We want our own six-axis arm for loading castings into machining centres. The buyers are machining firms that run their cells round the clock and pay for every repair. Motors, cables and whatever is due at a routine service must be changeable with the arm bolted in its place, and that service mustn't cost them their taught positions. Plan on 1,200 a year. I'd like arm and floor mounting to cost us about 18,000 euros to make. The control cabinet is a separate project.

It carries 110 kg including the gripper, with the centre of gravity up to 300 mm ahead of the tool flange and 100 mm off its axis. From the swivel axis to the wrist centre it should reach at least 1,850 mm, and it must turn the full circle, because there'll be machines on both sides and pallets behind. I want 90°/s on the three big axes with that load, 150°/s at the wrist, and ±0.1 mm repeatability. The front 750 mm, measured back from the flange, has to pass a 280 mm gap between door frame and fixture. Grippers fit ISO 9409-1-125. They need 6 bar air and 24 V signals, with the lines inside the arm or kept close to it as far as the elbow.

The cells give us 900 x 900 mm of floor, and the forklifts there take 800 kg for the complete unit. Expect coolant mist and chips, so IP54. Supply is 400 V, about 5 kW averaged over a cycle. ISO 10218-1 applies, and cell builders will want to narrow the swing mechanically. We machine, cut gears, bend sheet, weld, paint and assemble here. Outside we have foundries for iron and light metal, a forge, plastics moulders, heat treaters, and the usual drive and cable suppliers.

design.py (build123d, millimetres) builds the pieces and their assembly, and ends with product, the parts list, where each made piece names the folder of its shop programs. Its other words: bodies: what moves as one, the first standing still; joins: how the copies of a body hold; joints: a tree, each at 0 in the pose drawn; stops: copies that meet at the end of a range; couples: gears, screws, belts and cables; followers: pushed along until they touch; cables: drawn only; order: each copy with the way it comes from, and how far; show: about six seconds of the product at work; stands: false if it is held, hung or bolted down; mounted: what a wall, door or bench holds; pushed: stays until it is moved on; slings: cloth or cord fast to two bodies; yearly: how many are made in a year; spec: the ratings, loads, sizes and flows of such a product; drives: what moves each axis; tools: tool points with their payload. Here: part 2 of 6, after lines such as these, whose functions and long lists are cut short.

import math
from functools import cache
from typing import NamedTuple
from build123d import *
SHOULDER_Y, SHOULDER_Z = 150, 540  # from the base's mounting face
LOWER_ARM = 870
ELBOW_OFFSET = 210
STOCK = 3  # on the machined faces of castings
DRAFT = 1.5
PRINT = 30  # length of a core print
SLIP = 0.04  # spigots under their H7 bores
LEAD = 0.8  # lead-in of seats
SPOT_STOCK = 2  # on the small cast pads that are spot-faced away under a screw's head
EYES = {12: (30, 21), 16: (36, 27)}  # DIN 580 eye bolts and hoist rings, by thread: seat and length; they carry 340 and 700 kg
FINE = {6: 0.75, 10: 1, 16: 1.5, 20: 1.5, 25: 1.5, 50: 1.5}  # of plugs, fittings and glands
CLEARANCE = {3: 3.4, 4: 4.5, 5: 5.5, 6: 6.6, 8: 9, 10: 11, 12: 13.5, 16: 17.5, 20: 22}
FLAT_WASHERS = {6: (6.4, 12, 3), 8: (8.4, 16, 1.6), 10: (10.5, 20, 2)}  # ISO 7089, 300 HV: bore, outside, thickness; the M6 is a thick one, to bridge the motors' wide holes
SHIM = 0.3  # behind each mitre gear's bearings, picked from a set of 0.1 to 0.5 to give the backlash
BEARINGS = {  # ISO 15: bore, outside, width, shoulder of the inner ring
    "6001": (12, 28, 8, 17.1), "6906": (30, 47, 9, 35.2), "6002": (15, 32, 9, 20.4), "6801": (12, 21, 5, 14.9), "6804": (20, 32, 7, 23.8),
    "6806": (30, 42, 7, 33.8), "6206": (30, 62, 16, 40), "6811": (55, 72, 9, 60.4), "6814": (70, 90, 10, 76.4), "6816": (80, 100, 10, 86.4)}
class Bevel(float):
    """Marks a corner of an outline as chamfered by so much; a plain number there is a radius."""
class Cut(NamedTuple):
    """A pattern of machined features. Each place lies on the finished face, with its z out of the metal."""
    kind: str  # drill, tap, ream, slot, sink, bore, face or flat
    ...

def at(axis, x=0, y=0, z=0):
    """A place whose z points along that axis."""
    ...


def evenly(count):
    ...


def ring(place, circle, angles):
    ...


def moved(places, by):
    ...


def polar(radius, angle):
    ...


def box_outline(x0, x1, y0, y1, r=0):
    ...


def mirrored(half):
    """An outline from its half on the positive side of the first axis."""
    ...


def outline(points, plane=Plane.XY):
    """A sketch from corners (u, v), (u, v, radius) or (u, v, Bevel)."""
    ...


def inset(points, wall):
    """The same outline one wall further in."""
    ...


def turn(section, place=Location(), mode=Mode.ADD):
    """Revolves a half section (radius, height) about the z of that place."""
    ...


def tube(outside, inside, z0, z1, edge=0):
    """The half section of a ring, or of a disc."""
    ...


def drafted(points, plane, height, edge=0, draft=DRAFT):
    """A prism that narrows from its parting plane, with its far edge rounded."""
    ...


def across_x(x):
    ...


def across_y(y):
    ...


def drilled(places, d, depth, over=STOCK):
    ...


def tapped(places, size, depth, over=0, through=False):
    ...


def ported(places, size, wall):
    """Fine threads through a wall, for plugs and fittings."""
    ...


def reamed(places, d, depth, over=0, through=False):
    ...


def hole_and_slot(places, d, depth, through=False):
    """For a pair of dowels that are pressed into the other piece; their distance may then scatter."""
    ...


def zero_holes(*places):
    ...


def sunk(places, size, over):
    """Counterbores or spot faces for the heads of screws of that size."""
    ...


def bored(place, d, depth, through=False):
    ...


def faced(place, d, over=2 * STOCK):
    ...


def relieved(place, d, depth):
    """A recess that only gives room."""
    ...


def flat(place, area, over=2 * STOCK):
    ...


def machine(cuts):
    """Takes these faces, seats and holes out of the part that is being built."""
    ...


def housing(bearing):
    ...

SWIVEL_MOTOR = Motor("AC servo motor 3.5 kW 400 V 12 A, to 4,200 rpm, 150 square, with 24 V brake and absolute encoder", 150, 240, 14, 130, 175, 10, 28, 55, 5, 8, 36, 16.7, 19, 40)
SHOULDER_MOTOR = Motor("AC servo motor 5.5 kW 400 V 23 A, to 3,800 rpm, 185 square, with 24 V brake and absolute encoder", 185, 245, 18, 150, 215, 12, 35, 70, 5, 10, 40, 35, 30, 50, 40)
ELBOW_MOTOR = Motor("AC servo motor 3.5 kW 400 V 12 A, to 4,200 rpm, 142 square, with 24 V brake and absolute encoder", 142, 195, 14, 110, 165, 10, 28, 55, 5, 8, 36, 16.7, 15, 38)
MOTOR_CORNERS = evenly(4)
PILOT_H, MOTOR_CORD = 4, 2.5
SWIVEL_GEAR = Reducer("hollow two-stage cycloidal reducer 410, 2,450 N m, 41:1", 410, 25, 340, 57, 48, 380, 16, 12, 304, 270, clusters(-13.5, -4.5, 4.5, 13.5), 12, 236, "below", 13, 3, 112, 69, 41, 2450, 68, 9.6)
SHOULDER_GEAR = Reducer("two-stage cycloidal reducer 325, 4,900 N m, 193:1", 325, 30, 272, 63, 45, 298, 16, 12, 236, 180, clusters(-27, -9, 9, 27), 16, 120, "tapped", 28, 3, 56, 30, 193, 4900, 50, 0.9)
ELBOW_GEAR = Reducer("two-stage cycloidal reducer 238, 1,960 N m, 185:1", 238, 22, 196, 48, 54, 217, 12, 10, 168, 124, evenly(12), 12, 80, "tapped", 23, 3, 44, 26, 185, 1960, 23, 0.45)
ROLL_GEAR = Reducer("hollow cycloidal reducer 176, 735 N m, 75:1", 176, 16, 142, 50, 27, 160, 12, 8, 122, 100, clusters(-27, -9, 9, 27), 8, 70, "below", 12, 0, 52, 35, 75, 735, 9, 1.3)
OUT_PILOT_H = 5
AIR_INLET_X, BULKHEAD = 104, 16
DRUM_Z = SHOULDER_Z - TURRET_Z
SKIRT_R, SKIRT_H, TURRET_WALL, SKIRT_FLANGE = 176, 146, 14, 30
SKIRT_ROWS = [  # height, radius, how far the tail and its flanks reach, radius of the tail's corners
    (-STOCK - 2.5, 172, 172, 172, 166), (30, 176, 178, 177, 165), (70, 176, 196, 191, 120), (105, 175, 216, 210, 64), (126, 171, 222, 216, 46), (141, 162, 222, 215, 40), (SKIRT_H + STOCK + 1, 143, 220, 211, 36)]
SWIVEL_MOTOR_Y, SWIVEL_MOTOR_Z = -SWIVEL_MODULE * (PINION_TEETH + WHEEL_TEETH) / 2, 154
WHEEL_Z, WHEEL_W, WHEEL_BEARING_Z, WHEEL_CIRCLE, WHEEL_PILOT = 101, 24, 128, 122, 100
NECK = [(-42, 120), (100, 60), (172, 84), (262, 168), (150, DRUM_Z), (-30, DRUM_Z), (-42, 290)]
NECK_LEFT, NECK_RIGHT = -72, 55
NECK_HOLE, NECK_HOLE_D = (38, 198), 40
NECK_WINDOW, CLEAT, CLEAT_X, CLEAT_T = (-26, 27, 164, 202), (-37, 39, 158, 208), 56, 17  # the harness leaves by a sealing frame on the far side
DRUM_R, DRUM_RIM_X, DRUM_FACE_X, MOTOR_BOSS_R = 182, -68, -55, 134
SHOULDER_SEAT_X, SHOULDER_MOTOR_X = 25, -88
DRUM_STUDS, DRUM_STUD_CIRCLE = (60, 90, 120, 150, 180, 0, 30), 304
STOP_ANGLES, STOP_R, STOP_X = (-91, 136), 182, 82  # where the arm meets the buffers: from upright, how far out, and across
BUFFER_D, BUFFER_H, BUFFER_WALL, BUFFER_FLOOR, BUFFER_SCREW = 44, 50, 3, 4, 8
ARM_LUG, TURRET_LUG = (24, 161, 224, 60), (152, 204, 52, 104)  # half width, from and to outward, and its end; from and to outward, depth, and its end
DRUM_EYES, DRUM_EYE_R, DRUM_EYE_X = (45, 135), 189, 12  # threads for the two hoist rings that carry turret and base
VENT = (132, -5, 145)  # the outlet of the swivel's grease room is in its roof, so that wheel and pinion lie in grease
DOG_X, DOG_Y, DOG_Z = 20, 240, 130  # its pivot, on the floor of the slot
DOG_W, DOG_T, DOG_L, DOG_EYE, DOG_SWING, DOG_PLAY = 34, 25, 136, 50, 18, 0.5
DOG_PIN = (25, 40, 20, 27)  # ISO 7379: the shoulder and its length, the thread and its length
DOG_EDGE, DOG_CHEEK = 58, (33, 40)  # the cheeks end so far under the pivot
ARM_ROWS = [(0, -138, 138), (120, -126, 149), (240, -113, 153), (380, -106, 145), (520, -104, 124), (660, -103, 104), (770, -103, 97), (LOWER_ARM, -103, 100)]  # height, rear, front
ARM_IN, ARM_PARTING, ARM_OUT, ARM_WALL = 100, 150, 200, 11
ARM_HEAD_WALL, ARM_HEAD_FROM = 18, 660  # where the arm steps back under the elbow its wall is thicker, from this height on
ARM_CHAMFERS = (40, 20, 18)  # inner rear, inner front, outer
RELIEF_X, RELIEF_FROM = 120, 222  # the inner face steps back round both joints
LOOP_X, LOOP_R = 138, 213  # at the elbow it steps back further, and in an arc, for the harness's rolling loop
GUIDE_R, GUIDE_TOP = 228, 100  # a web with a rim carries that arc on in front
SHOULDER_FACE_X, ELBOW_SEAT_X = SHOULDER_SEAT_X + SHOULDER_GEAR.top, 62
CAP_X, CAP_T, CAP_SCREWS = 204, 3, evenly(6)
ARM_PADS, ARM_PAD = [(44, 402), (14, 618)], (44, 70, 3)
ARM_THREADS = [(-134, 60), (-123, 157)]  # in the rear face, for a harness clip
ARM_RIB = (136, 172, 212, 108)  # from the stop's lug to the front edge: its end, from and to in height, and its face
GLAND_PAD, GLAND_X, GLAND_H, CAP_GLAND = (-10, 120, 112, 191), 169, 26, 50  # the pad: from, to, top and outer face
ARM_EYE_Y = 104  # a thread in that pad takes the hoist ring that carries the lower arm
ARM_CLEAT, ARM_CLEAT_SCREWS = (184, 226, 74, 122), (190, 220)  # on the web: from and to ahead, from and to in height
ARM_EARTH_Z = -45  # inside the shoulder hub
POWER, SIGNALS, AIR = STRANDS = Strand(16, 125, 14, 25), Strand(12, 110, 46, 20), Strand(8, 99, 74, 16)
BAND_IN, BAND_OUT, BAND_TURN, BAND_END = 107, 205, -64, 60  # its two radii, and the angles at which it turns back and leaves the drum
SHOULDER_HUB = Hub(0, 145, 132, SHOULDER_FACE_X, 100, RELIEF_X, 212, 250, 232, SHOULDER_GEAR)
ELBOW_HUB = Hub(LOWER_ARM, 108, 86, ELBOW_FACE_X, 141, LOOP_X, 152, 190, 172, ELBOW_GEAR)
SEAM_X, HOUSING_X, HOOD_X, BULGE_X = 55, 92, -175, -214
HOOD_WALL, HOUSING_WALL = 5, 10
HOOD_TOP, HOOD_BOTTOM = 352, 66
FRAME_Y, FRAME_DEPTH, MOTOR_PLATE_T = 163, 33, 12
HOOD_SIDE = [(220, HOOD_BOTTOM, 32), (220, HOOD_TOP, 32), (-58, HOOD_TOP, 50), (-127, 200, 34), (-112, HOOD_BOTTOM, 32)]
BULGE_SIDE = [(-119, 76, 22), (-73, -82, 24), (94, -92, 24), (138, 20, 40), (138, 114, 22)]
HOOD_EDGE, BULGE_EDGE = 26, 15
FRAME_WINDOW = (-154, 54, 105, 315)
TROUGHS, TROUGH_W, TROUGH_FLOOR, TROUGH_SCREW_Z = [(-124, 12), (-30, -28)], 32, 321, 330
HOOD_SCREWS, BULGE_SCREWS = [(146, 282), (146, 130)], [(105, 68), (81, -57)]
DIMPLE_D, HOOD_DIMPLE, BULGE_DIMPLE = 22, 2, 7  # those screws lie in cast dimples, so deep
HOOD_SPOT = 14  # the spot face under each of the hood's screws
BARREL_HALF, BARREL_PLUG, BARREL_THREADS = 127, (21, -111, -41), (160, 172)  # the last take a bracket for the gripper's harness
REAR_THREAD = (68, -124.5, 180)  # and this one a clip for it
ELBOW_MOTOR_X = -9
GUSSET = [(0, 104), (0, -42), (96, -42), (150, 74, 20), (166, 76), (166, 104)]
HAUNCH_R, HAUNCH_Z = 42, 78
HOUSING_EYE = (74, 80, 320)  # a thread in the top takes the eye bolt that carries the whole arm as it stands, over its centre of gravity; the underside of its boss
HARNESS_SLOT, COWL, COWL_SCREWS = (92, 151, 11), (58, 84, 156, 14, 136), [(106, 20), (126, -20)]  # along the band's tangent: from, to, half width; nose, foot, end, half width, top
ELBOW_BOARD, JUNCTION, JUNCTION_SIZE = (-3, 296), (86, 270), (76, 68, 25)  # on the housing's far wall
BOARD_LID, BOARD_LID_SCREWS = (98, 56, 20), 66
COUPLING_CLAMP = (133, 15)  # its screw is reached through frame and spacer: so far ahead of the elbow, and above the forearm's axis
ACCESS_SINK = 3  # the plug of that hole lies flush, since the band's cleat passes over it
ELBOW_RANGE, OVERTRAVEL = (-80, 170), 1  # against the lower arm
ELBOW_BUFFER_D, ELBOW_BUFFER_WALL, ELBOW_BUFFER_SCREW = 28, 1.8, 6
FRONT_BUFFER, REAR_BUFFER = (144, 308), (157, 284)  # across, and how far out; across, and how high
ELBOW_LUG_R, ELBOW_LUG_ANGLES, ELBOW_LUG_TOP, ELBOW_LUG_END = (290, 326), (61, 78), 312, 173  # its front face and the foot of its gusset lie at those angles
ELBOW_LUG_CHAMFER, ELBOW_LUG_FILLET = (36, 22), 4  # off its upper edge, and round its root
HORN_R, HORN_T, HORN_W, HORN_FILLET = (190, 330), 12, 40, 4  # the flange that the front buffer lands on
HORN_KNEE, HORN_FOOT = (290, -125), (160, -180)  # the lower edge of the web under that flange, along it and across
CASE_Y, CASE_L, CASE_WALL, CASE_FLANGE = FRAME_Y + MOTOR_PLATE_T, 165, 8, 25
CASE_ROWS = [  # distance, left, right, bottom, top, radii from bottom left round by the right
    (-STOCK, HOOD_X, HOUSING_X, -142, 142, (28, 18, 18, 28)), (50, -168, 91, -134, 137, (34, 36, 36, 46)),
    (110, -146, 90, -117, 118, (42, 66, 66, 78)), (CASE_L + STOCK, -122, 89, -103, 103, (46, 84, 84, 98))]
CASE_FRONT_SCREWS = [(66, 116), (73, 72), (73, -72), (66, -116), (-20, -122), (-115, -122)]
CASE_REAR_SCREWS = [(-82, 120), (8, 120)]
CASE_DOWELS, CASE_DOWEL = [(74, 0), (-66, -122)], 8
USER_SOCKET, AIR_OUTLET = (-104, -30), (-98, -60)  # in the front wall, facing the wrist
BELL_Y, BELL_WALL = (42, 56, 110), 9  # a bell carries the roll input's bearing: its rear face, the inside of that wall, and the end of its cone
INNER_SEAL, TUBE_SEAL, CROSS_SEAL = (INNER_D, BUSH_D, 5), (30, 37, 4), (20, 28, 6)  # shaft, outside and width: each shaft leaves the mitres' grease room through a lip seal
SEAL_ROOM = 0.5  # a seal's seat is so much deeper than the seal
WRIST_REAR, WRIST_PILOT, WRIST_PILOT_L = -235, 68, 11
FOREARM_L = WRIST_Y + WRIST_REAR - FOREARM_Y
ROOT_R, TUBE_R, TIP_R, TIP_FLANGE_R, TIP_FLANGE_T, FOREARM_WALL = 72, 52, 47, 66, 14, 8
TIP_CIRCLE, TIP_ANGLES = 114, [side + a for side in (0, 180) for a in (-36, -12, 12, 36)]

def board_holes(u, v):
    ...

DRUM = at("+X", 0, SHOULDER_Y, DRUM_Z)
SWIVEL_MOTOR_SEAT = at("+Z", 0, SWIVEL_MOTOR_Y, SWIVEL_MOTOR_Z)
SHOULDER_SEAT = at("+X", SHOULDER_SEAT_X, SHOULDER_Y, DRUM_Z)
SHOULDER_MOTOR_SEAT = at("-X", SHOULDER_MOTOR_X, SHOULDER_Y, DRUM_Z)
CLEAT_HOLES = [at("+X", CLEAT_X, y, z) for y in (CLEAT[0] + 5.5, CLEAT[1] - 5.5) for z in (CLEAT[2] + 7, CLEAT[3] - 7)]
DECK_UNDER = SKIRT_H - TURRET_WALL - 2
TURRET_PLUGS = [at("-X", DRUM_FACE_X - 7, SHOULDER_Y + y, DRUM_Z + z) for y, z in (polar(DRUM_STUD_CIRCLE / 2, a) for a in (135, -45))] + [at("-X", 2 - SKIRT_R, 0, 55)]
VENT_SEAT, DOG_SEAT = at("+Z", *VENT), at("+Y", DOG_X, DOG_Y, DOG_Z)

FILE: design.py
DOG_SLOT = DOG_W / 2 / math.cos(math.radians(DOG_SWING)) + DOG_EDGE * math.tan(math.radians(DOG_SWING))  # half its width
DOG_PIN_IN = DOG_PIN[1] - DOG_T - DOG_PLAY
EYE_SEATS = [DRUM * Rot(0, 0, angle) * Pos(DRUM_EYE_R, 0) * Rot(0, -DRAFT, 0) * at("+X", z=DRUM_EYE_X) for angle in DRUM_EYES]


# About the shoulder: x runs out along the arm as it meets each buffer, and y times the sign beside it points the way that it is going.
STOPS = [(DRUM * Rot(0, 0, 90 - angle), way) for angle, way in zip(STOP_ANGLES, (1, -1))]
LUG_FACE = ARM_LUG[0] + BUFFER_H
BUFFER_SEATS = [stop * Pos(STOP_R, way * (LUG_FACE + (STOP_X - NECK_RIGHT) * math.tan(math.radians(DRAFT))), STOP_X) * Rot(way * (90 - DRAFT), 0, 0) for stop, way in STOPS]


def skirt_section(r, tail, flank, corner):
    """Round in front, and drawn out behind to carry the swivel motor."""
    nx, ny = polar(1, 42)  # the flanks' direction
    half = [(r, r, r - 1), (r, (r * nx - flank) / ny, r - 8), ((flank - tail * ny) / nx, -tail, corner)]
    return [*half, *((-x, y, radius) for x, y, radius in reversed(half))]


def gable(z, way):
    """What lies beyond a face at that height which falls away from the parting on both sides."""
    fall = way * 200 * math.tan(math.radians(1.1))
    return Solid.extrude(outline([(-200, z - fall), (0, z), (200, z - fall), (200, z + 20 * way), (-200, z + 20 * way)], across_y(-250)), (0, 500, 0))


@cache
def turret_body():
    with BuildPart() as body:
        loft([outline(skirt_section(*row), Plane.XY.offset(z)) for z, *row in SKIRT_ROWS])
        pad = SWIVEL_MOTOR.square / 2 + 1
        add([gable(SKIRT_H + STOCK + 0.8, 1), gable(-STOCK - 2.3, -1)], mode=Mode.SUBTRACT)  # draft on the deck
        side = [(0, SWIVEL_MOTOR_Y - pad - 1.2), (pad, SWIVEL_MOTOR_Y - pad + 0.2, 16), (pad, SWIVEL_MOTOR_Y + pad - 0.2, 16), (0, SWIVEL_MOTOR_Y + pad + 1.2)]
        plan = [*side, *((-x, *rest) for x, *rest in side[2:0:-1])]
        add(drafted(plan, Plane.XY.offset(SKIRT_H - 12), 24).cut(gable(SWIVEL_MOTOR_Z + STOCK + 1, 1)))
        neck = [(*p, 16) for p in NECK]
        add(drafted(neck, across_x(0), NECK_LEFT, 12))
        add(drafted(neck, across_x(0), NECK_RIGHT - 2, 8))
        turn([(0, SHOULDER_MOTOR_X - STOCK), (MOTOR_BOSS_R, SHOULDER_MOTOR_X - STOCK, 5), (MOTOR_BOSS_R + 3, DRUM_FACE_X, 4), (DRUM_R - 15, DRUM_FACE_X, 3), (DRUM_R - 14, DRUM_RIM_X, 4),
              (DRUM_R - 1, DRUM_RIM_X, 6), (DRUM_R, -24, 4), (DRUM_R + 5, -20, 4), (DRUM_R + 6, 0), (DRUM_R + 5.5, 8, 3), (DRUM_R - 2, 14, 4), (DRUM_R - 3, NECK_RIGHT, 6), (0, NECK_RIGHT)], DRUM)
        for place in ring(DRUM, DRUM_STUD_CIRCLE, DRUM_STUDS):  # ribs across the drum's recessed face
            add(place * drafted(box_outline(-22, 22, -7, 7, 3), Plane.XY.offset(DRUM_FACE_X + 1), -11, 2, 3))
        seat = EYES[16][0] / 2 + 2
        for place in ring(DRUM, 0, DRUM_EYES):
            add([place * drafted(box_outline(DRUM_R - 12, DRUM_EYE_R, -seat, seat, 3), Plane.XY, DRUM_EYE_X + side * seat, 2) for side in (-1, 1)])
        for place in TURRET_PLUGS[:2]:
            turn([(0, -9), (14, -9), (13, 2, 2), (0, 2)], place)
        turn([(0, 0), (36, 0), (33, 20, 5), (0, 20)], at("-X", NECK_LEFT + 10, *NECK_HOLE))
        inner, outer, depth, end = TURRET_LUG
        for stop, way in STOPS:  # a lug for each buffer
            lug = box_outline(inner, outer, *sorted((way * LUG_FACE, way * (LUG_FACE + depth))), 5)
            add(stop * drafted(inset(lug, -NECK_RIGHT * math.tan(math.radians(DRAFT))), Plane.XY, end, 3))
            add(stop * drafted(inset(lug, -NECK_RIGHT * math.tan(math.radians(DRAFT))), Plane.XY, -16, 3))
        add(drafted(box_outline(CLEAT[0] - 2, CLEAT[1] + 2, CLEAT[2] - 2, CLEAT[3] + 2, 5), across_x(CLEAT_X - 14), 14))
        low, front, (cheek, high) = DOG_Z - DOG_EDGE - 1, DOG_Y + DOG_T + 2, DOG_CHEEK
        for height in (DOG_X - DOG_SLOT - cheek, NECK_RIGHT - 4):  # a boss under the neck carries the dog
            add(drafted([(165, low), (front, low, 3), (front, NECK[3][1], 12), (165, NECK[3][1])], across_x(0), height, 2))
        add(drafted([(140, low), (front, low, 3), (front, low + high, 3), (140, low + high)], across_x(0), DOG_X + DOG_SLOT + cheek, 2))
    return body.part


@cache
def turret_cores():
    opening = SWIVEL_GEAR.out_pilot / 2 - STOCK
    pilot, guard = SWIVEL_MOTOR.pilot / 2 - STOCK, SWIVEL_GEAR.bore / 2 - STOCK
    with BuildPart() as skirt:
        loft([outline(inset(skirt_section(*row), TURRET_WALL + 1 + 4 * (z > DECK_UNDER - 10)), Plane.XY.offset(max(z, SKIRT_FLANGE) + 4 * (z > DECK_UNDER - 10))) for z, *row in SKIRT_ROWS[1:5]])
        turn([(0, -PRINT - 12), (opening, -PRINT - 8), (opening, SKIRT_FLANGE + 10), (guard, SKIRT_FLANGE + 10), (guard, SWIVEL_MOTOR_Z + 10), (0, SWIVEL_MOTOR_Z + 10)])
        turn([(guard - 1, WHEEL_BEARING_Z - 2), (56, WHEEL_BEARING_Z - 2, 1), (60, DECK_UNDER + 1), (guard - 1, DECK_UNDER + 1)], mode=Mode.SUBTRACT)
        turn([(0, WHEEL_Z), (guard, WHEEL_Z), (guard, SWIVEL_MOTOR_Z), (0, SWIVEL_MOTOR_Z)])
        turn([(0, DECK_UNDER - 10), (pilot, DECK_UNDER - 10), (pilot, SWIVEL_MOTOR_Z + PRINT), (0, SWIVEL_MOTOR_Z + PRINT + 2)], at("+Z", 0, SWIVEL_MOTOR_Y))
        extrude(outline([(96, 96, 6), (166, 98, 10), (244, 172, 4), (212, 176, 6), (150, 165, 60), (96, 174, 6)], across_x(NECK_LEFT + TURRET_WALL)), NECK_RIGHT - NECK_LEFT - 2 * TURRET_WALL - 2, (1, 0, 0))
        extrude(outline(box_outline(180, 260, 100, DOG_Z + 22, 4), across_x(DOG_X - 22)), 44, (1, 0, 0), mode=Mode.SUBTRACT)  # round the dog's pin
        way = [(-28, SWIVEL_MOTOR_Z, 6), (84, SWIVEL_MOTOR_Z, 3), (84, 172, 6), (32, 210, 20), (-28, 210, 6)]  # the cables' room in the neck
        extrude(outline(way, across_x(NECK_LEFT + TURRET_WALL)), NECK_RIGHT - NECK_LEFT - 2 * TURRET_WALL, (1, 0, 0))
        add(drafted(box_outline(*NECK_WINDOW, 6), across_x(30), 55, draft=1))
        turn([(0, 0), (NECK_HOLE_D / 2 - 2, 0), (NECK_HOLE_D / 2 - 3, 55), (0, 55)], at("-X", NECK_LEFT + 20, *NECK_HOLE))
    spigot, rim, motor = SHOULDER_GEAR.body / 2 - STOCK, SHOULDER_GEAR.flange / 2 + 2, SHOULDER_MOTOR.pilot / 2 - STOCK
    with BuildPart() as drum:
        turn([(0, SHOULDER_MOTOR_X - PRINT), (motor - 1, SHOULDER_MOTOR_X - PRINT), (motor, -62), (120, -62, 8), (122, -41, 4), (166, -41, 10), (166, -3, 8), (spigot, -3), (spigot, SHOULDER_SEAT_X + STOCK),
              (rim - 2, SHOULDER_SEAT_X + STOCK), (rim - 2, NECK_RIGHT - 8), (rim - 3, NECK_RIGHT + PRINT), (0, NECK_RIGHT + PRINT)], DRUM)
    return skirt.part, drum.part


SHOULDER_PILOT = bored(SHOULDER_MOTOR_SEAT, SHOULDER_MOTOR.pilot, 27, True)
TURRET_CUTS = [
    faced(at("-Z"), 2 * SKIRT_R + 4, 8),
    bored(at("-Z"), SWIVEL_GEAR.out_pilot, SKIRT_FLANGE + 1, True),
    faced(at("-Z", z=WHEEL_BEARING_Z), 116, 3),
    bored(at("-Z", z=WHEEL_BEARING_Z), *BEARINGS["6816"][1:3]),
    relieved(at("-Z", z=WHEEL_BEARING_Z + BEARINGS["6816"][2]), 92, 2),
    bored(at("-Z", z=WHEEL_BEARING_Z + BEARINGS["6816"][2] + 2), SWIVEL_GEAR.bore, 10),
    tapped(ring(at("-Z"), SWIVEL_GEAR.out_circle, SWIVEL_GEAR.out_angles), SWIVEL_GEAR.out_screw, 22),
    flat(SWIVEL_MOTOR_SEAT, box_outline(-80, 80, -80, 80)),
    bored(SWIVEL_MOTOR_SEAT, SWIVEL_MOTOR.pilot, PILOT_H + 4),
    tapped(ring(SWIVEL_MOTOR_SEAT, SWIVEL_MOTOR.circle, MOTOR_CORNERS), SWIVEL_MOTOR.screw, 14),
    faced(SHOULDER_SEAT, SHOULDER_GEAR.flange + 3, NECK_RIGHT - SHOULDER_SEAT_X + 1),
    bored(SHOULDER_SEAT, SHOULDER_GEAR.body, SHOULDER_SEAT_X + 4, True),
    tapped(ring(SHOULDER_SEAT, SHOULDER_GEAR.circle, evenly(SHOULDER_GEAR.screws)), SHOULDER_GEAR.screw, 18),
    faced(SHOULDER_MOTOR_SEAT, 2 * MOTOR_BOSS_R + 6),
    SHOULDER_PILOT,
    tapped(ring(SHOULDER_MOTOR_SEAT, SHOULDER_MOTOR.circle, MOTOR_CORNERS), SHOULDER_MOTOR.screw, 15),
    Cut("sink", [at("-X", NECK_LEFT + 16, *NECK_HOLE)], NECK_HOLE_D, 0, 30),
    sunk(TURRET_PLUGS, 10, 4),
    ported(TURRET_PLUGS[:2], 10, 22),
    ported(TURRET_PLUGS[2:], 10, 14),
    sunk([VENT_SEAT], 10, 5),
    ported([VENT_SEAT], 10, VENT[2] - DECK_UNDER),
    flat(DOG_SEAT, box_outline(-DOG_EDGE - 16, DOG_EYE / 2 + 3, -DOG_SLOT, DOG_SLOT, 10), DOG_T + 5),
    bored(DOG_SEAT, DOG_PIN[0], DOG_PIN_IN),
    tapped(moved([DOG_SEAT], -DOG_PIN_IN), DOG_PIN[2], DOG_PIN[3] + 4)]
TURRET_JIG = [
    tapped(CLEAT_HOLES, 5, 10),
    tapped(BUFFER_SEATS, BUFFER_SCREW, 15, 1),
    tapped(EYE_SEATS, 16, EYES[16][1] + 3, 1),
    zero_holes(at("+X", SKIRT_R, z=SKIRT_FLANGE / 2), at("+Y", 36, SHOULDER_Y + DRUM_R - 2.5, DRUM_Z))]


def make_turret():
    with BuildPart() as turret:
        add(turret_body())
        for core in turret_cores():
            add(core, mode=Mode.SUBTRACT)
        machine(TURRET_CUTS + TURRET_JIG)
    return turret.part


DOG_OUTLINE = mirrored([(DOG_EYE / 2, DOG_EYE / 2, 22), (-DOG_EYE / 4, DOG_EYE / 2, 20), (-0.7 * DOG_EYE, DOG_W / 2, 20), (-DOG_L, DOG_W / 2, 4)])
DOG_CUTS = [reamed([Pos(0, 0, DOG_T)], DOG_PIN[0], DOG_T, through=True)]


def make_stop_dog():
    with BuildPart() as dog:
        extrude(outline(DOG_OUTLINE), DOG_T, (0, 0, 1))
        machine(DOG_CUTS)
    return dog.part


def buffer_section(d, wall, screw):
    hole, bore = CLEARANCE[screw] / 2, d / 2 - wall
    return [(hole, 0), (d / 2, 0, Bevel(0.5)), (d / 2, BUFFER_H, Bevel(wall - 1)), (bore, BUFFER_H), (bore, BUFFER_FLOOR), (hole, BUFFER_FLOOR)]


BUFFER_SECTION = buffer_section(BUFFER_D, BUFFER_WALL, BUFFER_SCREW)
ELBOW_BUFFER_SECTION = buffer_section(ELBOW_BUFFER_D, ELBOW_BUFFER_WALL, ELBOW_BUFFER_SCREW)


def make_buffer():
    with BuildPart() as buffer:  # the bevelled rim starts the first fold
        turn(BUFFER_SECTION)
    return buffer.part


def make_elbow_buffer():
    with BuildPart() as buffer:
        turn(ELBOW_BUFFER_SECTION)
    return buffer.part


# ================================================================ lower arm

def arm_section(rear, front):
    """Flat faces and chamfered corners, widest on the parting."""
    a, b, c = ARM_CHAMFERS
    return [(ARM_IN, rear + a, 14), (ARM_IN + a, rear + 0.4, 14), (ARM_PARTING, rear), (ARM_OUT - c, rear + 0.8, 14), (ARM_OUT, rear + c, 14),
            (ARM_OUT, front - c, 14), (ARM_OUT - c, front - 0.8, 14), (ARM_PARTING, front), (ARM_IN + b, front - 0.8, 14), (ARM_IN, front - b, 14)]


ARM_HEAD = at("+X", z=LOWER_ARM)
ELBOW_LUG_DRAFT = math.tan(math.radians(DRAFT)) * (FRONT_BUFFER[0] - HOUSING_X)  # so far the front buffer's seat lies behind the root of the elbow's lug
HORN = ARM_HEAD * Rot(0, 0, ELBOW_LUG_ANGLES[0] + ELBOW_RANGE[0] - OVERTRAVEL) * Pos(0, 0, ARM_PARTING)  # on the parting, with its x along that lug's front face as the buffer lands
HORN_FACE = ELBOW_LUG_DRAFT - BUFFER_H


def loop_section(wall=0):
    """The room that the harness rolls in."""
    return [(0, ARM_IN - 10), (LOOP_R + 1.3 + wall, ARM_IN - 10), (LOOP_R + wall, LOOP_X + wall, 4), (0, LOOP_X + wall)]


def arm_beam(wall=0, head_wall=0):
    """The lofted beam, or its hollow, stepped back round the two joints."""
    with BuildPart() as beam:
        loft([outline(inset(arm_section(rear, front), wall if z < ARM_HEAD_FROM else head_wall), Plane.XY.offset(z)) for z, rear, front in ARM_ROWS])
        x, edge = RELIEF_X + wall, RELIEF_FROM + wall
        extrude(outline([(ARM_IN - 10, -20), (x, -20), (x, edge, 5), (ARM_IN - 10, edge + 3)], across_y(0)), 200, both=True, mode=Mode.SUBTRACT)
        turn(loop_section(head_wall), ARM_HEAD, Mode.SUBTRACT)
    return beam.part


def horn():
    """For the elbow's front buffer: a flange, and under it a web that runs on to the beam."""
    (root, tip), under, web = HORN_R, HORN_FACE - HORN_T, LOOP_X - ARM_PARTING
    with BuildPart() as part:
        add(drafted([(HORN_FOOT[0], under + 2), (tip - 2, under + 2), (*HORN_KNEE, 30), HORN_FOOT], Plane.XY, web))
        add([drafted(box_outline(root, tip, under, HORN_FACE, 3), Plane.XY, FRONT_BUFFER[0] + side * HORN_W / 2 - ARM_PARTING, 2) for side in (-1, 1)])
        for face, way in ((0, 1), (web, -1)):  # fillets between the two
            corner = [(under + 1, face - way), (under + 1, face + way * HORN_FILLET), (under - HORN_FILLET, face + way * HORN_FILLET), (under - HORN_FILLET, face - way)]
            with BuildSketch(across_x(root + 3)):
                add(outline(corner))
                with Locations(corner[2]):
                    Circle(HORN_FILLET, mode=Mode.SUBTRACT)
            extrude(amount=tip - root - 12, dir=(1, 0, 0))
    return part.part


@cache
def lower_arm_body():
    with BuildPart() as body:
        for r, top, start, end in ((GUIDE_R, GUIDE_TOP, ARM_PARTING, LOOP_X), (GUIDE_R - 2, 4, LOOP_X + 2, ARM_IN + 1)):  # the web, and its rim
            add(Pos(0, 0, LOWER_ARM) * drafted([(-10, -r), (r, -r, r - 1), (r, top, 4), (-10, top)], across_x(start), end - start))
        add(HORN * horn())
        turn(loop_section(), ARM_HEAD, Mode.SUBTRACT)
        add(arm_beam())
        for hub in (SHOULDER_HUB, ELBOW_HUB):
            turn([(0, hub.face - STOCK), (hub.boss_r, hub.face - STOCK, 2), (hub.boss_r + 2, hub.relief + 2, 2), (hub.r - 1, hub.relief + 2, 6), (hub.r, ARM_PARTING), (hub.r - 1, 180, 20),
                  (hub.cap / 2 + 2, CAP_X + STOCK, 3), (0, CAP_X + STOCK)], at("+X", z=hub.z))
            turn([(0, -2), (hub.gear.out_pilot / 2 - 2.5, -2), (hub.gear.out_pilot / 2 - 3.5, OUT_PILOT_H + 9, 3), (0, OUT_PILOT_H + 9)], at("+X", hub.face - STOCK, 0, hub.z), Mode.SUBTRACT)
        w, h, proud = ARM_PAD
        for y, z in ARM_PADS:
            add(drafted(box_outline(y - w / 2, y + w / 2, z - h / 2, z + h / 2, 6), across_x(ARM_IN + 1), -proud - 1, 1, 10))
        half, inner, outer, end = ARM_LUG
        add(drafted(box_outline(-half - 1, half + 1, inner - 1.5, outer + 3, 5), across_x(RELIEF_X + 1), end - RELIEF_X - 1, 3))
        ahead, low, high, face = ARM_RIB
        add(drafted(box_outline(0, ahead, low, high, 8), across_x(RELIEF_X + 1), face - RELIEF_X - 1, 4, 5))
        rear, front, top, face = GLAND_PAD
        add(drafted(box_outline(rear, front, LOWER_ARM + 30, LOWER_ARM + top + STOCK, 4), across_x(ARM_PARTING), face - ARM_PARTING, 2))
    return body.part

@cache
def lower_arm_core():
    with BuildPart() as core:
        add(arm_beam(ARM_WALL, ARM_HEAD_WALL))
        for hub in (SHOULDER_HUB, ELBOW_HUB):
            mouth, wide = hub.opening / 2, hub.r - 13
            step = hub.relief + 14
            turn([(0, hub.face), (mouth + 5, hub.face), (mouth + 3, hub.floor + 2, 2), (0, hub.floor + 2)], at("+X", z=hub.z), Mode.SUBTRACT)  # the flange under the bolts' heads
            turn([(0, hub.floor + 2), (mouth, hub.floor + 2, 2), (mouth + 1, step), (wide, step, 6), (wide - 1, 178, 6), (wide - 10, CAP_X - 16, 3), (mouth, CAP_X - 16), (mouth, CAP_X + STOCK),
                  (mouth - 1, CAP_X + PRINT), (0, CAP_X + PRINT)], at("+X", z=hub.z))
        extrude(outline(box_outline(GLAND_PAD[0] + 10, AIR.gland_y + 10, LOWER_ARM + 20, LOWER_ARM + GLAND_PAD[2] - 12, 4), across_x(GLAND_X)), 13.5, both=True)
        add(drafted(box_outline(-130, ARM_LUG[0] + 10, STOP_R - 6, RELIEF_FROM - 7, 6), across_x(RELIEF_X), 30, 4, 5), mode=Mode.SUBTRACT)  # a rib takes the stop's load to the rear wall
    return core.part


GLAND_SEATS = [at("+Z", GLAND_X, strand.gland_y, LOWER_ARM + GLAND_PAD[2]) for strand in STRANDS]
ARM_CLEAT_Z, ARM_EARTH_POINT = LOWER_ARM + ARM_CLEAT[2] + 12, at("+X", SHOULDER_HUB.floor + 2, 0, ARM_EARTH_Z)
ARM_CLEAT_HOLES = [at("+X", ARM_PARTING, y, ARM_CLEAT_Z) for y in ARM_CLEAT_SCREWS]
GLAND_FACE = flat(at("+X", ARM_PARTING - 1, 0, LOWER_ARM), box_outline(GLAND_PAD[0] - 12, GLAND_PAD[1] + 12, GLAND_PAD[2], GLAND_PAD[2] + 24, 10), GLAND_PAD[3] - ARM_PARTING + 2)
ARM_PLUGS = [at("+X", hub.floor + 2, 0, hub.z) for hub in (SHOULDER_HUB, ELBOW_HUB)]
ARM_CUTS = [
    *(cut for hub in (SHOULDER_HUB, ELBOW_HUB) for cut in (
        faced(at("-X", hub.face, 0, hub.z), 2 * hub.boss_r + 6),
        bored(at("-X", hub.face, 0, hub.z), hub.gear.out_pilot, OUT_PILOT_H + 1),
        drilled(ring(at("-X", hub.face, 0, hub.z), hub.gear.out_circle, hub.gear.out_angles), CLEARANCE[hub.gear.out_screw], hub.floor - hub.face),
        faced(at("+X", CAP_X, 0, hub.z), hub.cap + 14),
        sunk(ring(at("+X", hub.floor, 0, hub.z), hub.gear.out_circle, hub.gear.out_angles), hub.gear.out_screw, 4),
        tapped(ring(at("+X", CAP_X, 0, hub.z), hub.cap_circle, CAP_SCREWS), 6, 11))),
    ported(ARM_PLUGS, 10, 22),
    GLAND_FACE,
    *(ported([seat], strand.gland, 14) for seat, strand in zip(GLAND_SEATS, STRANDS)),
    tapped([at("+Z", GLAND_X, ARM_EYE_Y, LOWER_ARM + GLAND_PAD[2])], 12, EYES[12][1] + 3),
    drilled(ARM_CLEAT_HOLES, CLEARANCE[5], ARM_PARTING - LOOP_X),
    tapped([ARM_EARTH_POINT], 6, 11),
    zero_holes(at("+Y", ARM_PARTING + 8, SHOULDER_HUB.r), at("-Y", ARM_PARTING + 8, -ELBOW_HUB.r, LOWER_ARM)),
    tapped([at("-Y", ARM_PARTING, y, z) for y, z in ARM_THREADS], 6, 7, STOCK),
    tapped([at("-X", ARM_IN - ARM_PAD[2], y, z + s * 20) for y, z in ARM_PADS for s in (-1, 1)], 6, 8)]


def make_lower_arm():
    with BuildPart() as arm:
        add(lower_arm_body())
        add(lower_arm_core(), mode=Mode.SUBTRACT)
        machine(ARM_CUTS)
    return arm.part


def cap_holes(hub):
    gland = [((0, 0), CAP_GLAND + 0.5)] if hub is SHOULDER_HUB else []
    return [*gland, *((polar(hub.cap_circle / 2, a), CLEARANCE[6]) for a in CAP_SCREWS)]


def hub_cap(hub):
    with BuildPart() as cap:
        with BuildSketch():
            Circle(hub.cap / 2)
            for centre, d in cap_holes(hub):
                with Locations(centre):
                    Circle(d / 2, mode=Mode.SUBTRACT)
        extrude(amount=CAP_T)
    return cap.part


def make_shoulder_cap():
    return hub_cap(SHOULDER_HUB)


def make_elbow_cap():
    return hub_cap(ELBOW_HUB)


# ================================================================ elbow

ELBOW_SEAT, ELBOW_MOTOR_SEAT = at("+X", ELBOW_SEAT_X), at("-X", ELBOW_MOTOR_X)
WALL_X = HOUSING_X - HOUSING_WALL
WALL_BOSS_X = WALL_X - 5
JUNCTION_SCREWS = JUNCTION_SIZE[0] + 12
JUNCTION_HOLES = [(JUNCTION[0], JUNCTION[1] + side * JUNCTION_SCREWS / 2) for side in (-1, 1)]
LID_HOLES = [at("-X", WALL_X, ELBOW_BOARD[0], ELBOW_BOARD[1] + side * BOARD_LID_SCREWS / 2) for side in (-1, 1)]
TANGENT = at("+X", HOUSING_X) * Rot(0, 0, BAND_END + 90) * Pos(0, -BAND_IN)  # on the far wall, with its x along the band as it leaves the reducer
SLOT_OUTLINE = box_outline(*HARNESS_SLOT[:2], -HARNESS_SLOT[2], HARNESS_SLOT[2], 8)
COWL_HOLES = [TANGENT * Pos(*hole) for hole in COWL_SCREWS]
ACCESS_HOLE = at("+X", HOUSING_X - ACCESS_SINK, COUPLING_CLAMP[0], ELBOW_OFFSET + COUPLING_CLAMP[1])
HOUSING_PLUG, BULGE_SEATS = at("-Y", *BARREL_PLUG), [at("-X", ELBOW_MOTOR_X, y, z) for y, z in BULGE_SCREWS]
BACK_STOP = math.radians(ELBOW_RANGE[1] + OVERTRAVEL)  # there the rear buffer's lower rim meets the arm's rear face
ELBOW_LUG_REAR = (ARM_ROWS[-1][1] + (REAR_BUFFER[1] - ELBOW_BUFFER_D / 2) * math.sin(BACK_STOP)) / math.cos(BACK_STOP) + BUFFER_H
ELBOW_BUFFER_SEATS = [at("+X") * Rot(0, 0, ELBOW_LUG_ANGLES[0]) * Pos(FRONT_BUFFER[1], ELBOW_LUG_DRAFT, FRONT_BUFFER[0]) * Rot(90 - DRAFT, 0, 0),
                      Pos(REAR_BUFFER[0], ELBOW_LUG_REAR, REAR_BUFFER[1]) * Rot(0, 0, DRAFT) * at("-Y")]


def on_frame(axis, y, points):
    return [at(axis, x, y, ELBOW_OFFSET + z) for x, z in points]


def ahead_of(y):
    return Solid.make_box(600, 200, 800, Plane((-300, y, -300)))


def elbow_lug():
    """It stands on the frame's bar. A gusset runs down behind it, under the chamfer of the lower arm as that comes on."""
    heel, toe, foot = polar(ELBOW_LUG_R[0], ELBOW_LUG_ANGLES[0]), polar(ELBOW_LUG_R[1], ELBOW_LUG_ANGLES[0]), polar(ELBOW_LUG_R[0], ELBOW_LUG_ANGLES[1])
    plan = [(*heel, 4), (*toe, 4), (toe[0], ELBOW_LUG_TOP, 10), (foot[0], ELBOW_LUG_TOP, 8), (*foot, 8)]
    (wide, high), root, knee = ELBOW_LUG_CHAMFER, HOUSING_X + ELBOW_LUG_FILLET + 1, REAR_BUFFER[0] - ELBOW_BUFFER_D / 2 - 7
    with BuildPart() as lug:
        add([drafted(plan, across_x(HOUSING_X), ELBOW_LUG_END - HOUSING_X), drafted(inset(plan, -ELBOW_LUG_FILLET - 0.5), across_x(HOUSING_X), -1)])
        fillet(lug.faces().filter_by(Axis.X).sort_by(Axis.X)[1].inner_wires()[0].edges(), ELBOW_LUG_FILLET)
        seat = [(x, ELBOW_LUG_REAR + (x - REAR_BUFFER[0]) * math.tan(math.radians(DRAFT))) for x in (knee, ELBOW_LUG_END + 1)]
        extrude(outline([(root, foot[0] - 1), (*seat[0], 8), seat[1], (ELBOW_LUG_END + 1, foot[0] - 1)]), HOOD_TOP, (0, 0, 1), mode=Mode.SUBTRACT)
        extrude(outline([(ELBOW_LUG_END - wide, ELBOW_LUG_TOP), (ELBOW_LUG_END, ELBOW_LUG_TOP), (ELBOW_LUG_END, ELBOW_LUG_TOP - high)], across_y(0)), FRAME_Y, (0, 1, 0), mode=Mode.SUBTRACT)
    return lug.part


@cache
def elbow_housing_body():
    seam, depth = across_x(SEAM_X), HOUSING_X - SEAM_X
    with BuildPart() as body:
        add(drafted(HOOD_SIDE, seam, depth, 16))
        add(drafted(inset(HOOD_SIDE, HOUSING_WALL), seam, depth - HOUSING_WALL, 6), mode=Mode.SUBTRACT)
        # the frame that carries the gear case
        bars = box_outline(FRAME_Y - FRAME_DEPTH - 4, FRAME_Y + 5.5, HOOD_BOTTOM + 7, HOOD_TOP - 7, 0)
        with BuildPart() as frame:
            add(drafted(bars, seam, HOOD_X + 6 - SEAM_X, draft=1))
            fillet(frame.edges().filter_by(Axis.Y).group_by(Axis.X)[0], 22)
        add(drafted(bars, seam, depth - 6, 6))
        extrude(outline([(SEAM_X, FRAME_Y + 5.5), (HOUSING_X + 10, FRAME_Y + 4), (HOUSING_X + 10, 300), (SEAM_X, 300)]), 400, both=True, mode=Mode.SUBTRACT)
        turn([(0, ELBOW_MOTOR_X - STOCK), (108, ELBOW_MOTOR_X - STOCK, 6), (111, 28, 5), (BARREL_HALF - 1, 32, 5), (BARREL_HALF, SEAM_X), (BARREL_HALF - 1, HOUSING_X + 1, 4), (0, HOUSING_X + 1)], at("+X"))
        turn([(0, -STOCK - 1), (7.5, -STOCK - 1), (7, STOCK), (0, STOCK)], BULGE_SEATS[0])
        x, y, z = BARREL_PLUG
        add(drafted(box_outline(y - 2, y + 20, z - 11, z + 11, 3), across_x(x + 13), -24, 2))
        add([drafted(GUSSET, seam, height, draft=1) for height in (ELBOW_MOTOR_X - SEAM_X, depth - 2)])
        bar, top = FRAME_Y - FRAME_DEPTH - 2, GUSSET[0][1]
        haunch = [(0, 70), (ELBOW_MOTOR_X + 1, 70), (ELBOW_MOTOR_X - 1, bar - 1, HAUNCH_R), (-90, bar + 2), (0, bar + 2)]
        add(Solid.extrude(outline(haunch), (0, 0, top)) & drafted(box_outline(60, FRAME_Y, HAUNCH_Z, top), seam, -150, draft=1))
        x, y, under = HOUSING_EYE
        add(drafted(box_outline(y - 20, y + 20, under, HOOD_TOP + STOCK, 4), seam, depth, 2))
        add(elbow_lug())
        for y, z in board_holes(*ELBOW_BOARD) + JUNCTION_HOLES:
            turn([(0, -7), (5, -7), (3.8, 1), (0, 1)], at("-X", WALL_BOSS_X, y, z))
        extrude(outline(SLOT_OUTLINE, Plane(TANGENT)), HOUSING_WALL + 2, both=True, mode=Mode.SUBTRACT)
    return body.part


@cache
def elbow_housing_cores():
    pilot, spigot, rim = ELBOW_MOTOR.pilot / 2 - STOCK, ELBOW_GEAR.body / 2 - STOCK, ELBOW_GEAR.flange / 2 - 1
    with BuildPart() as barrel:
        turn([(0, ELBOW_MOTOR_X - PRINT), (pilot - 1, ELBOW_MOTOR_X - PRINT), (pilot, 11), (100, 11, 2), (100, 34, 3), (spigot, 38), (spigot, ELBOW_SEAT_X + STOCK), (rim, ELBOW_SEAT_X + STOCK),
              (rim, HOUSING_X), (rim - 1, HOUSING_X + PRINT), (0, HOUSING_X + PRINT)], at("+X"))
    with BuildPart() as window:
        extrude(outline(box_outline(*FRAME_WINDOW, 6), across_y(FRAME_Y - FRAME_DEPTH - 5)), FRAME_DEPTH + 10 + PRINT, (0, 1, 0))
    return barrel.part, window.part


STANDOFF_Y, HOUSING_EYE_SEAT = FRAME_Y - FRAME_DEPTH + 1, at("+Z", *HOUSING_EYE[:2], HOOD_TOP)
ELBOW_PILOT = bored(ELBOW_MOTOR_SEAT, ELBOW_MOTOR.pilot, 21, True)
HOUSING_CUTS = [
    faced(ELBOW_SEAT, ELBOW_GEAR.flange + 2, HOUSING_X - ELBOW_SEAT_X + 2),
    bored(ELBOW_SEAT, ELBOW_GEAR.body, 30, True),
    tapped(ring(ELBOW_SEAT, ELBOW_GEAR.circle, evenly(ELBOW_GEAR.screws)), ELBOW_GEAR.screw, 20),
    tapped(COWL_HOLES, 5, HOUSING_WALL, through=True),
    sunk([ACCESS_HOLE], 10, ACCESS_SINK),
    drilled([ACCESS_HOLE], 10 - FINE[10], HOUSING_X - ACCESS_SINK - SEAM_X + 4, 0),
    ported([ACCESS_HOLE], 10, 10),
    faced(ELBOW_MOTOR_SEAT, 222),
    ELBOW_PILOT,
    tapped(ring(ELBOW_MOTOR_SEAT, ELBOW_MOTOR.circle, MOTOR_CORNERS), ELBOW_MOTOR.screw, 14),
    sunk(BULGE_SEATS[:1], 10, STOCK + 1),
    tapped(BULGE_SEATS, 6, 12),
    sunk([HOUSING_PLUG], 10, 10),
    ported([HOUSING_PLUG], 10, 24),
    sunk([at("-X", WALL_BOSS_X, y, z) for y, z in board_holes(*ELBOW_BOARD) + JUNCTION_HOLES], 5, 2),
    tapped([at("-X", WALL_BOSS_X, y, z) for y, z in board_holes(*ELBOW_BOARD) + JUNCTION_HOLES], 3, 9),
    tapped(LID_HOLES, 3, 6),
    faced(HOUSING_EYE_SEAT, EYES[16][0] + 24),
    tapped([HOUSING_EYE_SEAT], 16, HOOD_TOP - HOUSING_EYE[2], through=True),
    tapped([at("-X", HOOD_X + 6, y, z) for y, z in HOOD_SCREWS], 6, 15, through=True),
    flat(at("+Y", y=FRAME_Y), box_outline(HOOD_BOTTOM - 5, HOOD_TOP + 5, HOOD_X, HOUSING_X + 5), 8),
    tapped(on_frame("+Y", FRAME_Y, CASE_FRONT_SCREWS), 10, 21),
    drilled(on_frame("+Y", FRAME_Y, CASE_REAR_SCREWS), CLEARANCE[10], FRAME_DEPTH),
    *hole_and_slot(on_frame("+Y", FRAME_Y, CASE_DOWELS), CASE_DOWEL, 11),
    sunk(on_frame("-Y", STANDOFF_Y, CASE_REAR_SCREWS), 10, 6),
    sunk([at("-Y", x, STANDOFF_Y, TROUGH_SCREW_Z) for x, _ in TROUGHS], 8, 6),
    tapped([at("-Y", x, STANDOFF_Y, TROUGH_SCREW_Z) for x, _ in TROUGHS], 6, 12)]
HOUSING_JIG = [zero_holes(at("-Y", SEAM_X + 3, -BARREL_HALF)), tapped([Rot(angle, 0, 0) * at("+Y", SEAM_X - 9, BARREL_HALF - 0.5) for angle in BARREL_THREADS], 6, 10, 1),
               tapped([at("-Y", *REAR_THREAD)], 6, HOUSING_WALL + 1, 1, True), tapped(ELBOW_BUFFER_SEATS, ELBOW_BUFFER_SCREW, 14, 1)]


def make_elbow_housing():
    with BuildPart() as housing:
        add(elbow_housing_body())
        for core in elbow_housing_cores():
            add(core, mode=Mode.SUBTRACT)
        machine(HOUSING_CUTS + HOUSING_JIG)
    return housing.part


def trough(x, y, wall=0):
    """A channel in the hood's top that leads a key to a screw."""
    half = TROUGH_W / 2 + wall
    face = outline(box_outline(x - half, x + half, TROUGH_FLOOR - wall, HOOD_TOP + 20, 6 + wall), across_y(y + wall))
    return Solid.extrude(face, (0, -170, 0))


HOOD_RIM_X, HOOD_FRONT = SEAM_X - 0.5, FRAME_Y - 0.5
HOOD_SCREW_SEATS = [at("-X", x, y, z) for x, holes in ((HOOD_X + HOOD_DIMPLE, HOOD_SCREWS), (BULGE_X + BULGE_DIMPLE, BULGE_SCREWS)) for y, z in holes]
TROUGH_SEATS = [at("-Y", x, y, TROUGH_SCREW_Z) for x, y in TROUGHS]


@cache
def hood_body():
    rim = across_x(SEAM_X + 2)
    with BuildPart() as body:
        add(drafted(HOOD_SIDE, rim, HOOD_X - SEAM_X - 2, HOOD_EDGE, 1))
        add(drafted(BULGE_SIDE, rim, BULGE_X - SEAM_X - 2, BULGE_EDGE, 1))
        add(ahead_of(FRAME_Y + 2), mode=Mode.SUBTRACT)
        for x, y in TROUGHS:
            add(trough(x, y), mode=Mode.SUBTRACT)
        for seat in HOOD_SCREW_SEATS:
            turn([(0, 0), (DIMPLE_D / 2 - 1, 0, 1), (DIMPLE_D / 2, BULGE_DIMPLE + 1), (0, BULGE_DIMPLE + 1)], seat, Mode.SUBTRACT)
        for seat in HOOD_SCREW_SEATS + TROUGH_SEATS:  # stock for the spot faces
            turn([(0, -1), (HOOD_SPOT / 2 - 0.5, -1), (HOOD_SPOT / 2 - 1, SPOT_STOCK), (0, SPOT_STOCK)], seat)
    return body.part


@cache
def hood_core():
    rim = across_x(SEAM_X + 2)
    with BuildPart() as core:
        for side, x, edge in ((HOOD_SIDE, HOOD_X, HOOD_EDGE), (BULGE_SIDE, BULGE_X, BULGE_EDGE)):
            add(drafted(inset(side, HOOD_WALL), rim, x + HOOD_WALL - SEAM_X - 2, edge - HOOD_WALL, 1))
            add(drafted(inset(side, HOOD_WALL), rim, PRINT))
        add(drafted(box_outline(-98, 60, 55, 95, 8), rim, HOOD_X + 8 - SEAM_X - 2, 4, 1))  # joins the two
        for x, y in TROUGHS:
            add(trough(x, y, HOOD_WALL), mode=Mode.SUBTRACT)
        for y, z in HOOD_SCREWS:  # pads that lie on the frame
            turn([(0, 0), (DIMPLE_D / 2 + 6, 0), (DIMPLE_D / 2 + 1, HOOD_WALL + 1), (0, HOOD_WALL + 1)], at("+X", HOOD_X, y, z), Mode.SUBTRACT)
        for seat in HOOD_SCREW_SEATS[2:]:
            turn([(0, -HOOD_WALL), (DIMPLE_D / 2 + 3, -HOOD_WALL, 2), (DIMPLE_D / 2 + HOOD_WALL, BULGE_DIMPLE), (0, BULGE_DIMPLE)], seat, Mode.SUBTRACT)
        turn([(0, ELBOW_MOTOR_X - 3), (111, ELBOW_MOTOR_X - 3, 3), (114, 25), (BARREL_HALF + 2, 29, 4), (BARREL_HALF + 3, SEAM_X + 2), (BARREL_HALF + 2, SEAM_X + PRINT), (0, SEAM_X + PRINT)], at("+X"))
        add([drafted(box_outline(60, FRAME_Y + 8, 28, 78, 4), rim, height, draft=1) for height in (ELBOW_MOTOR_X - SEAM_X - 5, PRINT)])  # round the housing's gusset
        for height in (-32, PRINT):  # the front and rear walls end square beside the barrel
            add([drafted(box_outline(*corner, 4), rim, height) for corner in ((60, 146, -100, 60), (-130, -90, 40, 79))])
    return core.part


HOOD_CUTS = [
    flat(at("+X", HOOD_RIM_X), box_outline(-135, FRAME_Y + 10, -100, HOOD_TOP + 5)),
    flat(at("+Y", y=HOOD_FRONT), box_outline(HOOD_BOTTOM - 5, HOOD_TOP + 5, HOOD_X - 5, SEAM_X + 5)),
    Cut("sink", HOOD_SCREW_SEATS + TROUGH_SEATS, HOOD_SPOT, 0, SPOT_STOCK + 1),
    drilled(HOOD_SCREW_SEATS, CLEARANCE[6], HOOD_WALL + 1),
    drilled(TROUGH_SEATS, CLEARANCE[6], HOOD_WALL, 0)]


def make_hood():
    with BuildPart() as hood:
        add(hood_body())
        add(hood_core(), mode=Mode.SUBTRACT)
        machine(HOOD_CUTS)
    return hood.part


def case_section(left, right, bottom, top, radii):
    return [(*corner, r) for corner, r in zip(((left, bottom), (right, bottom), (right, top), (left, top)), radii)]


def case_scallops(wall):
    """Open grooves that lead a key to the flange's screws."""
    r = 12 + wall
    areas = [box_outline(66 - r, 130, 72 - r, 170, r + 12), box_outline(66 - r, 130, -170, r - 72, r + 12), *(box_outline(x - r, x + r, -170, z + r, r - 1) for x, z in CASE_FRONT_SCREWS[4:])]
    return [drafted(inset(area, -2.5), across_y(CASE_L + 10), CASE_L + 10 - (-10 if wall else CASE_FLANGE + 2), draft=1) for area in areas]


@cache
def gear_case_body():
    with BuildPart() as body:
        loft([outline(case_section(*row), across_y(y)) for y, *row in CASE_ROWS])
        for scallop in case_scallops(0):
            add(scallop, mode=Mode.SUBTRACT)
        turn([(0, CASE_L - 22), (ROLL_GEAR.flange / 2 + 0.5, CASE_L - 22), (ROLL_GEAR.flange / 2, CASE_L + STOCK), (0, CASE_L + STOCK)], at("+Y"))
    return body.part


@cache
def gear_case_core():
    bore = ROLL_GEAR.body / 2 - STOCK
    with BuildPart() as core:
        loft([outline(inset(case_section(*row), CASE_WALL), across_y(y)) for y, *row in CASE_ROWS])
        add(ahead_of(CASE_L - 20), mode=Mode.SUBTRACT)
        for scallop in case_scallops(CASE_WALL):
            add(scallop, mode=Mode.SUBTRACT)
        for x, z in CASE_REAR_SCREWS + CASE_DOWELS:
            outward = Vector(x, z).normalized() if x > 50 else Vector(0, math.copysign(1, z))
            lug = box_outline(min(x, x + 30 * outward.X) - 11, max(x, x + 30 * outward.X) + 11, min(z, z + 30 * outward.Y) - 11, max(z, z + 30 * outward.Y) + 11, 10)
            add(drafted(lug, across_y(-STOCK), -33, 4), mode=Mode.SUBTRACT)
        rear, floor, cone = BELL_Y
        seat = BEARINGS["6814"][1] / 2
        turn([(0, rear), (seat + 12, rear, 4), (bore + 5 + BELL_WALL, cone - 2, 10), (bore + 5 + BELL_WALL, cone + 18, 3), (ROLL_GEAR.flange / 2, cone + 24, 3), (ROLL_GEAR.flange / 2, CASE_L), (0, CASE_L)], at("+Y"), Mode.SUBTRACT)
        add(drafted(box_outline(40, HOUSING_X + 10, -80, 80, 4), across_y(CASE_L), CASE_L - cone + 25, 4), mode=Mode.SUBTRACT)  # it runs into the near wall
        turn([(0, rear - 2), (seat - STOCK, rear - 2), (seat - STOCK, floor), (seat + 4, floor, 2), (bore + 5, cone, 10), (bore + 5, CASE_L - 22), (bore, CASE_L - 20), (bore, CASE_L + STOCK), (bore - 1, CASE_L + PRINT), (0, CASE_L + PRINT)], at("+Y"))
        y, *row = CASE_ROWS[0]
        add(drafted(inset(case_section(*row), CASE_WALL - 1), across_y(y), PRINT))
    return core.part


ROLL_SEAT = at("+Y", y=CASE_L)


def on_case(axis, y, points):
    return [at(axis, x, y, z) for x, z in points]


CASE_CUTS = [
    flat(at("-Y"), box_outline(-150, 150, -100, 183)),
    drilled(on_case("-Y", 0, CASE_FRONT_SCREWS), CLEARANCE[10], CASE_FLANGE),
    tapped(on_case("-Y", 0, CASE_REAR_SCREWS), 10, 21),
    *hole_and_slot(on_case("-Y", 0, CASE_DOWELS), CASE_DOWEL, 11),
    flat(ROLL_SEAT, box_outline(-110, 110, -130, 95)),
    bored(ROLL_SEAT, ROLL_GEAR.body, 23, True),
    bored(at("+Y", y=BELL_Y[1]), BEARINGS["6814"][1], BELL_Y[1] - BELL_Y[0] + 1, True),
    tapped(ring(ROLL_SEAT, ROLL_GEAR.circle, evenly(ROLL_GEAR.screws)), ROLL_GEAR.screw, 21),
    ported(on_case("+Y", CASE_L, (USER_SOCKET, AIR_OUTLET)), BULKHEAD, 21),
    Cut("sink", on_case("+Y", CASE_FLANGE, CASE_FRONT_SCREWS), FLAT_WASHERS[10][1] + 1, 0, 4),
    zero_holes(at("+X", CASE_ROWS[-1][2], CASE_L - 10))]


def make_gear_case():
    with BuildPart() as case:
        add(gear_case_body())
        add(gear_case_core(), mode=Mode.SUBTRACT)
        machine(CASE_CUTS)
    return case.part


# ================================================================ forearm and wrist

@cache
def forearm_body():
    flange = FOREARM_L - TIP_FLANGE_T
    with BuildPart() as body:
        turn([(0, -8), (ROOT_R, -2), (ROOT_R, 14, 14), (TUBE_R, 52, 70), (TIP_R, flange - 3, 3), (TIP_FLANGE_R, flange - 1.5, 2), (TIP_FLANGE_R, FOREARM_L + 2), (WRIST_PILOT / 2 + 2, FOREARM_L + 5, 2),
              (WRIST_PILOT / 2 + 2, FOREARM_L + WRIST_PILOT_L + 2), (0, FOREARM_L + WRIST_PILOT_L + 5)])
    return body.part


@cache
def forearm_core():
    root, tip = ROLL_GEAR.out_pilot / 2 - 2, TUBE_SEAL[1] / 2 - 2
    with BuildPart() as core:
        turn([(0, -PRINT - 11), (root, -PRINT - 10), (root, 20, 10), (TUBE_R - FOREARM_WALL, 48, 20), (TIP_R - FOREARM_WALL, FOREARM_L - 16, 16), (tip, FOREARM_L - 8, 3), (tip, FOREARM_L + PRINT + 14), (0, FOREARM_L + PRINT + 15)])
    return core.part


FOREARM_TIP = FOREARM_L + WRIST_PILOT_L
TIP_SEAT, TIP_GROOVE = FOREARM_TIP - BEARINGS["6806"][2] - SHIM, 4
TIP_SEAL = TIP_SEAT - TUBE_SEAL[2] - SEAL_ROOM
FOREARM_TURNING = [  # what the lathe takes off: the root's face and pilot, the tip's face, spigot and seats, and the back of its flange
    [(0, -10), (90, -10), (90, 0), (ROLL_GEAR.out_pilot / 2, 0, Bevel(LEAD)), (ROLL_GEAR.out_pilot / 2, OUT_PILOT_H + 1), (0, OUT_PILOT_H + 1)],
    [(90, FOREARM_L), (90, FOREARM_TIP + 10), (0, FOREARM_TIP + 10), (0, TIP_SEAL), (TUBE_SEAL[1] / 2, TIP_SEAL), (TUBE_SEAL[1] / 2, TIP_SEAT, Bevel(0.3)),
     (housing("6806") / 2, TIP_SEAT), (housing("6806") / 2, FOREARM_TIP, Bevel(0.5)), ((WRIST_PILOT - SLIP) / 2, FOREARM_TIP, Bevel(LEAD)), ((WRIST_PILOT - SLIP) / 2, FOREARM_L)],
    tube(180, TIP_CIRCLE - FLAT_WASHERS[8][1] - 1, FOREARM_L - TIP_FLANGE_T - TIP_GROOVE, FOREARM_L - TIP_FLANGE_T)]
